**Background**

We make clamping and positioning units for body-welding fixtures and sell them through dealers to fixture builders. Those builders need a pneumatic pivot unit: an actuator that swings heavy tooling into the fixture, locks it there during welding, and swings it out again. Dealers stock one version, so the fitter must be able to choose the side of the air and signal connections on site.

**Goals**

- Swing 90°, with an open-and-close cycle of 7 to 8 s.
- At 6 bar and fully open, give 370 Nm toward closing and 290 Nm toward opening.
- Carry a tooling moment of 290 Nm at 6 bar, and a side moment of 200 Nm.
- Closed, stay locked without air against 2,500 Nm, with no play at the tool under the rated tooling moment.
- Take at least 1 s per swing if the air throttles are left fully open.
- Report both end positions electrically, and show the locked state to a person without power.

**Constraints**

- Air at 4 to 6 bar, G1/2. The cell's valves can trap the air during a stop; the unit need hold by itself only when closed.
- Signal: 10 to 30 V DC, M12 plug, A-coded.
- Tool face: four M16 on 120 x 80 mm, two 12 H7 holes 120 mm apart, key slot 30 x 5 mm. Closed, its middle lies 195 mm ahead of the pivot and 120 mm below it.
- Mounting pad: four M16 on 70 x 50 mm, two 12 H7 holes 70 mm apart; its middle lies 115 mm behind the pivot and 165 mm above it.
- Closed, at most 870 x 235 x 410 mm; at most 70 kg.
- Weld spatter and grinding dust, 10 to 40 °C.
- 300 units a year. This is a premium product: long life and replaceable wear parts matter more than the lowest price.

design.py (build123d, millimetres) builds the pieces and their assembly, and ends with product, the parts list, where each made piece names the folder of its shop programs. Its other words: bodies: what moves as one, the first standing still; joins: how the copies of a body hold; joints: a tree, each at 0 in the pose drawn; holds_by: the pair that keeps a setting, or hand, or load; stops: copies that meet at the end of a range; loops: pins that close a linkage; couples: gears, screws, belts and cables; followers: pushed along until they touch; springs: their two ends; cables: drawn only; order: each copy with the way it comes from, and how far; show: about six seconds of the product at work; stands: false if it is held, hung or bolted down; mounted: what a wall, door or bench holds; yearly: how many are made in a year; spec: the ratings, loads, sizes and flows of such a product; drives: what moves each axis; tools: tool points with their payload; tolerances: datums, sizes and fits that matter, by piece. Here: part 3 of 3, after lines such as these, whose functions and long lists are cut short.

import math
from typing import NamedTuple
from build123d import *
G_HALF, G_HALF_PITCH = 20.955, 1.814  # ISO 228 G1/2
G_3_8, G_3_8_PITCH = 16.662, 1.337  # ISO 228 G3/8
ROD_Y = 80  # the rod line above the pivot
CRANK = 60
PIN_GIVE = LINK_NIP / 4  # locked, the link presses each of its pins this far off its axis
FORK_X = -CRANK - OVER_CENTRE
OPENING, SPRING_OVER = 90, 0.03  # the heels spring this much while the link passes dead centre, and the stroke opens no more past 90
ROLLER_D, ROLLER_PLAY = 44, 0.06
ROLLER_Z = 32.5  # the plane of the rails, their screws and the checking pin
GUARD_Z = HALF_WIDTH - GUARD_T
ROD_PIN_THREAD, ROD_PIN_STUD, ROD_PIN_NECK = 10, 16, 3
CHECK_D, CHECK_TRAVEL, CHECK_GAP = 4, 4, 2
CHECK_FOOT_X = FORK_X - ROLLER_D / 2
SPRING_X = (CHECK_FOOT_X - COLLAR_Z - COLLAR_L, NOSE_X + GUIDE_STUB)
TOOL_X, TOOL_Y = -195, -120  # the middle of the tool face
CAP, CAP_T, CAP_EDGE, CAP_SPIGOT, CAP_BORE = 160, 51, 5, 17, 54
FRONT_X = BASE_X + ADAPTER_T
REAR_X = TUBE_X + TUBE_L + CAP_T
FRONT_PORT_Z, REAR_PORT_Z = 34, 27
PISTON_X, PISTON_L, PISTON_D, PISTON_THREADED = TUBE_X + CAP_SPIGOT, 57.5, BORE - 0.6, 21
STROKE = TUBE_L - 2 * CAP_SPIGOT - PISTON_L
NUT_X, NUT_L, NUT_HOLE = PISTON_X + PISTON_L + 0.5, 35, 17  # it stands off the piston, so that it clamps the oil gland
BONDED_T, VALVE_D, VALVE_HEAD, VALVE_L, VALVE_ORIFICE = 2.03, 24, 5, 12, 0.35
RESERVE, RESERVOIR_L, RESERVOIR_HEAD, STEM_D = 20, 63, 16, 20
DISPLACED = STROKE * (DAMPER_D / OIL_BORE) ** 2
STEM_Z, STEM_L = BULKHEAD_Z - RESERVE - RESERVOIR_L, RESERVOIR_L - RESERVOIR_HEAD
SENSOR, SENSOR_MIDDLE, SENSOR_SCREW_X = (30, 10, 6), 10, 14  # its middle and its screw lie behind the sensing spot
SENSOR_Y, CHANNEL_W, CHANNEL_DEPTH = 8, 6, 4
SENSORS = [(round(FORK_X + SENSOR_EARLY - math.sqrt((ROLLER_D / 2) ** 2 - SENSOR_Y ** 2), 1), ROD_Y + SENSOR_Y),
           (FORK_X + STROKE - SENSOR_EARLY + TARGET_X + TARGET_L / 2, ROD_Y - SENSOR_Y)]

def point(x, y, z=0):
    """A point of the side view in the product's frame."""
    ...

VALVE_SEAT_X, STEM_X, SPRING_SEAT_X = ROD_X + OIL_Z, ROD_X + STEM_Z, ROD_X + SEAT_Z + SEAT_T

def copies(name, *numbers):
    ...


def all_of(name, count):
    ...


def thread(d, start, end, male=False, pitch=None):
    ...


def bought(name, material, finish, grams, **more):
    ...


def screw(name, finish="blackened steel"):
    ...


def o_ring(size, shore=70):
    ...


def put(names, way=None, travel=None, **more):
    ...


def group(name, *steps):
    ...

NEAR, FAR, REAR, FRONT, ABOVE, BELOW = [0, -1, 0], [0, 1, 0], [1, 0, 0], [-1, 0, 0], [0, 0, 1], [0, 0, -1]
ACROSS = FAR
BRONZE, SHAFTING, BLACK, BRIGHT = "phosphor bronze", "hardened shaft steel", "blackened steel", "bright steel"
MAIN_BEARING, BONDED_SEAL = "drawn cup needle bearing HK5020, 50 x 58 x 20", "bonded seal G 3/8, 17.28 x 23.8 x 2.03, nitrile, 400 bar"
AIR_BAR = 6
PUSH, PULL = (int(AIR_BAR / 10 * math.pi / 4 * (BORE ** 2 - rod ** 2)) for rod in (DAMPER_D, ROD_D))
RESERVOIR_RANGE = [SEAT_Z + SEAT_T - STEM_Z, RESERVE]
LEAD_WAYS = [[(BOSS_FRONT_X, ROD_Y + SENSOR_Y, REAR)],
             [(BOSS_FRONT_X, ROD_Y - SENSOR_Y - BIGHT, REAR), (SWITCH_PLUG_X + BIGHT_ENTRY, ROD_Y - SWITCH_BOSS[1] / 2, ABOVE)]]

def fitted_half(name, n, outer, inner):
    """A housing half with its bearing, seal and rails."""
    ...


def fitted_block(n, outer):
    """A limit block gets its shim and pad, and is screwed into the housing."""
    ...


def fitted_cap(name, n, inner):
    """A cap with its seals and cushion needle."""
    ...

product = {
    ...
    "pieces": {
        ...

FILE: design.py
        "Bore O-ring": o_ring("49x2.5"),
        "Piston O-ring": o_ring("36x2.5"),
        "Needle O-ring": o_ring("5.5x1.5"),
        "Damper rod O-ring": o_ring("16x2"),
        "Gland O-ring": o_ring("24x2", 90),
        "Reservoir O-ring": o_ring("23x2.5"),
        "Step seal O-ring": o_ring("19x2.65"),
        "Glide ring O-ring": o_ring("22.4x1.8"),
        "Step seal": bought("rod step seal ring 16 x 19 x 3, polyurethane 58 Shore D, 400 bar", "TPU", "blue", 0.3),
        "Glide ring": bought("piston glide ring 26.1 x 28 x 2, polyurethane 58 Shore D, 400 bar", "TPU", "blue", 0.2),
        "Back-up ring": bought("back-up ring 24.8 x 28 x 1.4, PTFE, scarf-cut, 400 bar", "PTFE", "white plastic", 0.4, flexible=True),
        "Restrictor valve": bought("screw-in restrictor check valve G3/8, 400 bar, opens at 0.3 bar, 0.35 mm orifice behind a screen", "steel", "zinc steel", 32,
                                   threads=[thread(G_3_8, (0, 0, 0), (0, 0, -VALVE_L), True, G_3_8_PITCH)]),
        "Bonded seal ring": bought(BONDED_SEAL, "zinc steel", "zinc steel", 2.3),
        "Bonded seal lip": bought(BONDED_SEAL, "rubber NBR", "black rubber", 0.2),
        "Fill plug": bought("screw plug DIN908 M8x1, steel, hexagon socket 4", "mild steel S235", "zinc steel", 5.1, threads=[thread(8, (0, 0, -1.5), (0, 0, -8), True, 1)]),
        "Fill ring": bought("flat sealing ring DIN 7603 8 x 12 x 1, copper, for M8", "copper, annealed", "copper", 0.5),
        "Circlip": bought("bore circlip DIN 472 30 x 1.2, groove 31.4 x 1.3", "spring steel", "blackened spring steel", 2, flexible=True),
        "Spring seat": screw("ISO7089 M16", "zinc steel"),
        "Plug ring": bought("flat sealing ring DIN 7603 21 x 26 x 1.5, aluminium, for G 1/2", "aluminium, annealed", "aluminium", 1),
        "Side port plug": bought("screw plug DIN908 G1/2, steel, hexagon socket 10", "mild steel S235", "zinc steel", 46,
                                 threads=[thread(G_HALF, (0, 0, -2.7), (0, 0, -14), True, G_HALF_PITCH)]),
        "Top port plug": bought("taper screw plug DIN906 R1/2, steel, hexagon socket 10", "mild steel S235", "zinc steel", 22,
                                threads=[thread(G_HALF, (0, 0, 0), (0, 0, -10), True, G_HALF_PITCH)]),
        "Grease plug": bought("taper screw plug DIN906 R3/8, steel, hexagon socket 8", "mild steel S235", "zinc steel", 13,
                              threads=[thread(G_3_8, (0, 0, 0), (0, 0, -10), True, G_3_8_PITCH)]),
        "Switch block": bought("proximity switch block for two sensors, 10-30 V DC 150 mA, PNP, M12 x 1 plug, IP65", "PBT-GF30", "black plastic", 35),
        "Sensor": bought("inductive proximity sensor 30 x 10 x 6, flush, 3 mm range, 24 V 10 mA, brass M3 bush, potted lead", "PBT-GF30", "black plastic", 4,
                         threads=[thread(3, (SENSOR_SCREW_X, 0, 0), (SENSOR_SCREW_X, 0, -SENSOR[2]))]),

        "Dust cap": bought("push-on dust cap for an M12 plug", "LDPE", "#c9ccd0 plastic", 1),
        "Housing dowel": screw("ISO2338 10x40", BRIGHT),
        "Plate dowel": screw("ISO2338 10x40", BRIGHT),
        "Adapter dowel": screw("ISO2338 8x24", BRIGHT),
        "Ring dowel": screw("ISO2338 8x30", BRIGHT),
        "Fork dowel": screw("ISO2338 6x16", BRIGHT),
        "Rod pin": bought("shoulder screw 12 x 40, M10, ISO 7379, 12.9", "alloy steel 12.9", BLACK, 58,
                          threads=[thread(ROD_PIN_THREAD, (0, 0, -ROD_PIN_NECK), (0, 0, -ROD_PIN_STUD), True)]),
        "Rod pin nut": screw("ISO7040 M10", "zinc steel"),
        "Cross screw": screw("ISO4762 M10x60"),
        "Back screw": screw("ISO4762 M6x30"),
        "Belly screw": screw("ISO4762 M6x60"),
        "Block screw": screw("ISO4762 M8x30"),
        "Plate screw": screw("ISO4762 M10x30"),
        "Ring screw": screw("ISO4762 M8x25"),
        "Adapter screw": screw("ISO4762 M12x35"),
        "Cap screw": screw("ISO4762 M10x30"),
        "Cover screw": screw("ISO4762 M6x20"),
        "Target screw": screw("ISO4762 M4x20"),
        "Switch screw": screw("ISO4762 M4x30", "zinc steel"),
        "Guard screw": screw("ISO10642 M4x8"),
        "Ear screw": screw("ISO10642 M4x20"),
        "Sensor screw": screw("ISO10642 M3x8"),
        "Pin set screw": screw("ISO4026 M5x8"),
        "Nose plug": screw("ISO4026 M8x8", "zinc steel"),
        "Prop screw": screw("ISO4762 M10x16"),
        "Prop plug": screw("ISO4026 M10x10", "zinc steel"),
        "Tie nut": screw("DIN1587 M12"),
        "Damper screw": screw("ISO4762 M10x35"),
        "Cap washer": bought("spring lock washer M10, DIN 7980, square section, 10.2 x 16 x 2.5", "spring steel", BLACK, 2),
    },
    "bodies": {
        "frame": ["Far housing-1"],
        "arm": ["Crank shaft-1", "Crank pin-1", "Pin set screw-1", "Cross plate-1", *all_of("Main bearing needles", 2), *all_of("Grease plug", 2),
                *all_of("Side plate", 2), *all_of("Plate screw", 8), *all_of("Plate dowel", 2), *all_of("Drive ring", 2),
                *all_of("Ring screw", 8), *all_of("Ring dowel", 8)],
        "piston": ["Piston rod-1", "Piston-1", "Cushion sleeve-1", "Cushion nut-1", *all_of("Piston seal", 2), "Wear band-1", "Piston O-ring-1",
                   "Oil gland-1", "Gland O-ring-1", "Back-up ring-1", "Step seal-1", "Step seal O-ring-1", "Damper rod O-ring-1",
                   "Restrictor valve-1", "Bonded seal ring-1", "Bonded seal lip-1", "Reservoir spring-1", "Spring seat-1", "Circlip-1",
                   "Rod pin-1", "Rod pin nut-1", "Fork-1", "Fork dowel-1", "Fork pin-1", "Pin set screw-2", *all_of("Switch target", 2), *all_of("Target screw", 4)],
        "reservoir": ["Reservoir piston-1", "Reservoir O-ring-1", "Fill ring-1", "Fill plug-1"],
        "link": ["Link-1", *all_of("Link bush", 2)],
        "near roller": ["Roller-1", "Roller bush-1"],
        "far roller": ["Roller-2", "Roller bush-2"],
        "checking pin": ["Checking pin-1"],
    },
    # Studs, set screws, piston, cushion nut and screws without a lock washer go in with thread locker; taper plugs with thread sealant.
    "joins": [
        *[[f"Housing dowel-{n}", "Far housing-1", "press"] for n in (1, 2)],
        *[[f"{part}-{n}", half, "press"] for n, half in ((1, "Near housing-1"), (2, "Far housing-1")) for part in ("Main bearing cup", "Shaft seal")],
        ["Adapter dowel-1", "Far housing-1", "press"], ["Adapter dowel-2", "Near housing-1", "press"],
        *[[f"Link bush-{n}", "Link-1", "press"] for n in (1, 2)],
        *[[f"Roller bush-{n}", f"Roller-{n}", "press"] for n in (1, 2)],
        *[[f"Plate dowel-{n}", f"Side plate-{n}", "press"] for n in (1, 2)],
        *[[f"Ring dowel-{n}", f"Side plate-{1 if n < 5 else 2}", "press"] for n in range(1, 9)],
        ["Fork dowel-1", "Fork-1", "press"],
        ["Dust cap-1", "Switch block-1", "press"],
    ],
    # Matched pairs: their dowel holes are drilled under size singly, and reamed through both pieces once these are screwed together.
    # A pair stays together and is replaced as one.
    "tolerances": {"together": [["Near housing", "Far housing"], ["Drive ring", "Side plate"]]},
    "joints": [
        {"name": "piston", "type": "slide", "on": "frame", "moves": "piston", "at": point(PISTON_X, ROD_Y), "axis": REAR, "range": [0, STROKE]},
        {"name": "pivot", "type": "hinge", "on": "frame", "moves": "arm", "at": point(0, 0), "axis": ACROSS, "range": [-SPRING_OVER, OPENING + SPRING_OVER]},
        {"name": "link", "type": "hinge", "on": "piston", "moves": "link", "at": point(FORK_X, ROD_Y + PIN_GIVE), "axis": ACROSS},
        {"name": "near roller", "type": "hinge", "on": "piston", "moves": "near roller", "at": point(FORK_X, ROD_Y, ROLLER_Z), "axis": ACROSS},
        {"name": "far roller", "type": "hinge", "on": "piston", "moves": "far roller", "at": point(FORK_X, ROD_Y, -ROLLER_Z), "axis": ACROSS},
        {"name": "checking pin", "type": "slide", "on": "frame", "moves": "checking pin", "at": point(CHECK_FOOT_X, ROD_Y, -ROLLER_Z), "axis": REAR,
         "range": [0, CHECK_TRAVEL]},
        {"name": "reservoir", "type": "slide", "on": "piston", "moves": "reservoir", "at": point(STEM_X + RESERVOIR_L, ROD_Y), "axis": REAR,
         "range": RESERVOIR_RANGE, "holds_by": "load"},  # the oil that the damper rod displaces moves it against its spring
    ],
    "loops": [{"between": ["link", "arm"], "at": point(-CRANK, -PIN_GIVE), "axis": ACROSS}],
    "stops": [
        {"joint": "piston", "at": 0, "between": ["Piston-1", "Front cap-1"]},
        {"joint": "piston", "at": STROKE, "between": ["Piston-1", "Rear cap-1"]},
        {"joint": "pivot", "at": 0, "between": ["Side plate-1", "Stop pad-1"]},
        {"joint": "checking pin", "at": CHECK_TRAVEL, "between": ["Checking pin-1", "Far housing-1"]},
        {"joint": "reservoir", "at": RESERVOIR_RANGE[0], "between": ["Reservoir piston-1", "Spring seat-1"]},
        {"joint": "reservoir", "at": RESERVOIR_RANGE[1], "between": ["Reservoir piston-1", "Piston rod-1"]},
    ],
    # Each roller rolls on its upper rail while the link pushes; while it pulls, on the lower one and the other way round
    "couples": [{"follows": f"{side} roller", "drive": "piston", "ratio": math.degrees(2 / ROLLER_D), "between": [f"Roller-{n}", f"Rail-{2 * n - 1}"], "friction": True}
                for n, side in ((1, "near"), (2, "far"))],
    "followers": [{"joint": "checking pin", "between": ["Checking pin-1", "Roller-2"], "toward": 1}],
    "springs": [{"copy": "Pin spring-1", "from": ["frame", point(SPRING_X[1], ROD_Y, -ROLLER_Z)], "to": ["checking pin", point(SPRING_X[0], ROD_Y, -ROLLER_Z)]},
                {"copy": "Reservoir spring-1", "from": ["piston", point(SPRING_SEAT_X, ROD_Y)], "to": ["reservoir", point(STEM_X + STEM_L, ROD_Y)]}],
    # The cylinder is the only drive. The damper steadies it, and the outside throttles set a cycle of 7 to 8 s.
    # It has no short-time rating: rated is what it pulls with at 6 bar, and peak what it pushes with
    "drives": [{"joint": "piston", "by": ["Tube-1", "Piston-1"], "rated": PULL, "peak": PUSH, "speed": 37, "brake": False}],
    # 290 N m of tooling at 6 bar, as a mass at the middle of the tool face
    "tools": [{"on": "Cross plate-1", "at": point(TOOL_X, TOOL_Y), "payload_kg": 129}],
    # Air: 4 to 6 bar from the cell's 5/3 valve, whose middle position vents both hoses, through one G1/2 port of each cap. The fitter screws
    # a pilot-operated check valve with a hand vent, from the box, and a meter-out throttle into each of the two. A stop, a power cut or a burst hose takes their pilot air away, and they shut the air in the
    # cylinder: it bears the rated load's 4.7 kN at 4.3 bar, so the arm stops and stays. This is the unbraked version: for service the
    # cylinder is vented only with the arm locked shut or propped.
    # The unit is shipped with all four ports plugged, and the fitter opens the two that suit the piping.
    # 24 V DC (10 to 30 V), 0.2 A, from the cell's controller through the M12 plug of the switch block: pins 1 and 3 supply, 4 closed, 2 open.
    # Sensor-1 (closed) and Sensor-2 (open) each reach the block by one three-core lead under the switch guard. No lead crosses a joint.
    "cables": [{"d": 2, "finish": "black rubber", "through": [
        ["frame", point(*at, GUARD_Z - CHANNEL_DEPTH / 2), heading] for *at, heading in [(x + SENSOR_MIDDLE + SENSOR[0] / 2, y, REAR), *way]]}
        for (x, y), way in zip(SENSORS, LEAD_WAYS)],
    "order": [
        fitted_half("far", 2, FAR, NEAR),
        fitted_half("near", 1, NEAR, FAR),
        group("link", put("Link-1"), put(all_of("Link bush", 2), NEAR, 30)),
        *[group(f"roller {n}", put(f"Roller-{n}"), put(f"Roller bush-{n}", way, 25)) for n, way in ((1, NEAR), (2, FAR))],
        group("fork",
              put("Fork-1"), put("Fork dowel-1", ABOVE, 25), put("Switch target-1", NEAR, 20), put(copies("Target screw", 1, 2), NEAR, 30),
              put("Switch target-2", FAR, 20), put(copies("Target screw", 3, 4), FAR, 30)),
        group("toggle",
              put("Crank shaft-1"), put("@link", FRONT, 60), put("Crank pin-1", NEAR, 60), put("Pin set screw-1", FRONT, 20),
              put("@fork", ABOVE, 60), put("Fork pin-1", NEAR, 80), put("Pin set screw-2", FRONT, 20),
              put("@roller 1", NEAR, 25), put("@roller 2", FAR, 25), put("Thrust washer-1", NEAR, 90), put("Thrust washer-2", FAR, 90)),
        put("@far"),
        put("@toggle", NEAR, 120),
        put(all_of("Housing dowel", 2), NEAR, 30),
        put("@near", NEAR, 120),
        put(all_of("Cross screw", 4), FAR, 80),
        put("Checking pin-1", FRONT, 50), put("Pin spring-1", FRONT, 30), put(["Pin guide-1", "Nose plug-1"], FRONT, 25),
        put(all_of("Adapter dowel", 2), REAR, 20), put("Adapter-1", REAR, 25), put(all_of("Adapter screw", 4), REAR, 55),

        group("oil gland",
              put("Oil gland-1"), put(["Back-up ring-1", "Step seal O-ring-1"], FRONT, 25), put(["Gland O-ring-1", "Step seal-1"], FRONT, 25), put("Damper rod O-ring-1", REAR, 15)),
        group("damper piston", put("Damper piston-1"), put("Glide ring O-ring-1", FRONT, 20), put("Glide ring-1", FRONT, 20)),
        group("damper", put("Damper rod-1"), put("@oil gland", FRONT, 45), put("@damper piston", FRONT, 20), put("Damper screw-1", FRONT, 45)),
        group("valve", put("Restrictor valve-1"), put(["Bonded seal ring-1", "Bonded seal lip-1"], FRONT, 20)),
        group("reservoir", put("Reservoir piston-1"), put("Reservoir O-ring-1", REAR, 20)),
        group("fill plug", put("Fill plug-1"), put("Fill ring-1", REAR, 15)),
        group("piston", put("Piston-1"), put(["Piston O-ring-1", "Piston seal-1"], FRONT, 25), put("Piston seal-2", REAR, 25), put("Wear band-1", in_place="wound")),
        group("rod",
              put("Piston rod-1"), put("@valve", REAR, 215), put("Cushion sleeve-1", REAR, 110), put("@piston", REAR, 85),
              put("@damper", REAR, 55), put("Cushion nut-1", REAR, 215),
              put("@reservoir", FRONT, 175),
              # Socket up, the damper is evacuated through the stem, filled with 110 cm3 of ISO VG 15 hydraulic oil and stroked until no air comes.
              # With the damper rod drawn out, it is filled on until the stem's end lies STEM_Z down the rod. The plug is tightened to 6 N m
              # through a box spanner that holds the stem. Only then does the spring go in: it would press the reserve out of the open stem.
              # In service it is gauged through the socket too, and topped up with the spring out: the cylinder comes off the head, but stays shut.
              put("@fill plug", FRONT, 120), put("Reservoir spring-1", FRONT, 160), put("Spring seat-1", FRONT, 55), put("Circlip-1", FRONT, 55)),
        group("bush", put("Rod bush-1"), put("Rod seal-1", FRONT, 30), put("Wiper-1", FRONT, 15), put("Bore O-ring-1", REAR, 15)),
        group("cover", put("Rear cover-1"), put(["Bore O-ring-2", "Damper rod O-ring-2"], FRONT, 15)),
        *fitted_cap("front cap", 1, REAR),
        *fitted_cap("rear cap", 2, FRONT),
        group("cylinder",
              put("@front cap"), put("@bush", FRONT, 30), put("@rod", REAR, 330), put("Tube-1", REAR, 310), put(all_of("Tie rod", 4), REAR, 30),
              put("@rear cap", REAR, 100), put(all_of("Tie nut", 4), REAR, 20),
              # The cover is screwed to the damper rod with the piston pushed back, so that a spanner reaches the flats
              put("@cover", REAR, 40), put("Damper screw-2", REAR, 45), put(all_of("Cover screw", 4), REAR, 30),
              put(all_of("Top port plug", 2), ABOVE, 20), put(all_of("Plug ring", 2), NEAR, 10), put(all_of("Side port plug", 2), NEAR, 25)),
        put("@cylinder", REAR, 270),
        put(all_of("Cap washer", 6), FRONT, 40), put(all_of("Cap screw", 6), FRONT, 45),
        put("Rod pin-1", NEAR, 100), put("Rod pin nut-1", FAR, 45),
        *fitted_block(1, NEAR), *fitted_block(2, FAR),
        put(["Prop screw-1", "Prop plug-1"], NEAR, 30), put(["Prop screw-2", "Prop plug-2"], FAR, 30),

        # The sensors hang on the block by their potted leads, and are passed through the guard's window before they are screwed on
        group("switch guard", put("Switch guard-1"), put(all_of("Sensor", 2), FAR, 15), put(all_of("Sensor screw", 2), NEAR, 15)),
        put("@switch guard", NEAR, 60), put("Blank guard-1", FAR, 60),
        put([*copies("Guard screw", 1, 2, 3), *copies("Ear screw", 1, 2)], NEAR, 30), put([*copies("Guard screw", 4, 5, 6), *copies("Ear screw", 3, 4)], FAR, 30),
        put("Switch block-1", NEAR, 30), put(["Switch screw-1", "Dust cap-1"], NEAR, 40),

        put("Side plate-1", NEAR, 70), put("Side plate-2", FAR, 70),
        put(all_of("Plate dowel", 2), FRONT, 30), put("Cross plate-1", FRONT, 35), put(all_of("Plate screw", 8), FRONT, 45),
        put("Drive ring-1", NEAR, 25), put("Drive ring-2", FAR, 25),
        put([*copies("Ring dowel", 1, 2, 3, 4), *copies("Ring screw", 1, 2, 3, 4), "Grease plug-1"], NEAR, 40),
        put([*copies("Ring dowel", 5, 6, 7, 8), *copies("Ring screw", 5, 6, 7, 8), "Grease plug-2"], FAR, 40),
    ],
    "show": [{"move": {"piston": STROKE, "reservoir": -DISPLACED}, "seconds": 3.5}, {"move": {"piston": 0, "reservoir": 0}, "seconds": 3.5}],
    # Bolted by its pad into a fenced welding cell: like any clamp it pinches at the arm and the heels.
    "stands": False,
    "mounted": ["Far housing-1", "Near housing-1"],
    "spec": {
        "grams": 62000,
        "size": [782, 210, 370],
        "mates": [["Front cap-1", "G1/2"], ["Rear cap-1", "G1/2"], ["Cross plate-1", "M16"], ["Near housing-1", "M16"], ["Far housing-1", "M16"]],
        "work": [{"drive": "piston", "by": "fluid", "out": "pivot", "travel": OPENING, "newtons": torque, "rated": force}
                 for torque, force in ((370000, PUSH), (290000, PULL))],
        # The oil bore is proved at 375 bar, a quarter over the damper's highest pressure
        "loads": [{"in": "Tube-1", "bar": AIR_BAR}, {"in": "Piston rod-1", "bar": 375}, {"joint": "pivot", "newton_metres": 2500},
                  {"on": "Damper piston-1", "newtons": 12600, "way": FRONT},
                  {"on": "Cross plate-1", "newtons": 875, "way": ACROSS, "at": point(TOOL_X, TOOL_Y)}],
        "flows": [{"of": "air", "bar": AIR_BAR, "in": point(REAR_X - REAR_PORT_Z, ROD_Y, CAP / 2 - 20), "out": point(NUT_X + 60, ROD_Y + 40), "bore": 15},
                  {"of": "air", "bar": AIR_BAR, "in": point(FRONT_X + FRONT_PORT_Z, ROD_Y, CAP / 2 - 20), "out": point(PISTON_X + 20, ROD_Y + 40),
                   "open": {"piston": STROKE / 2}, "bore": 6}],
    },
}
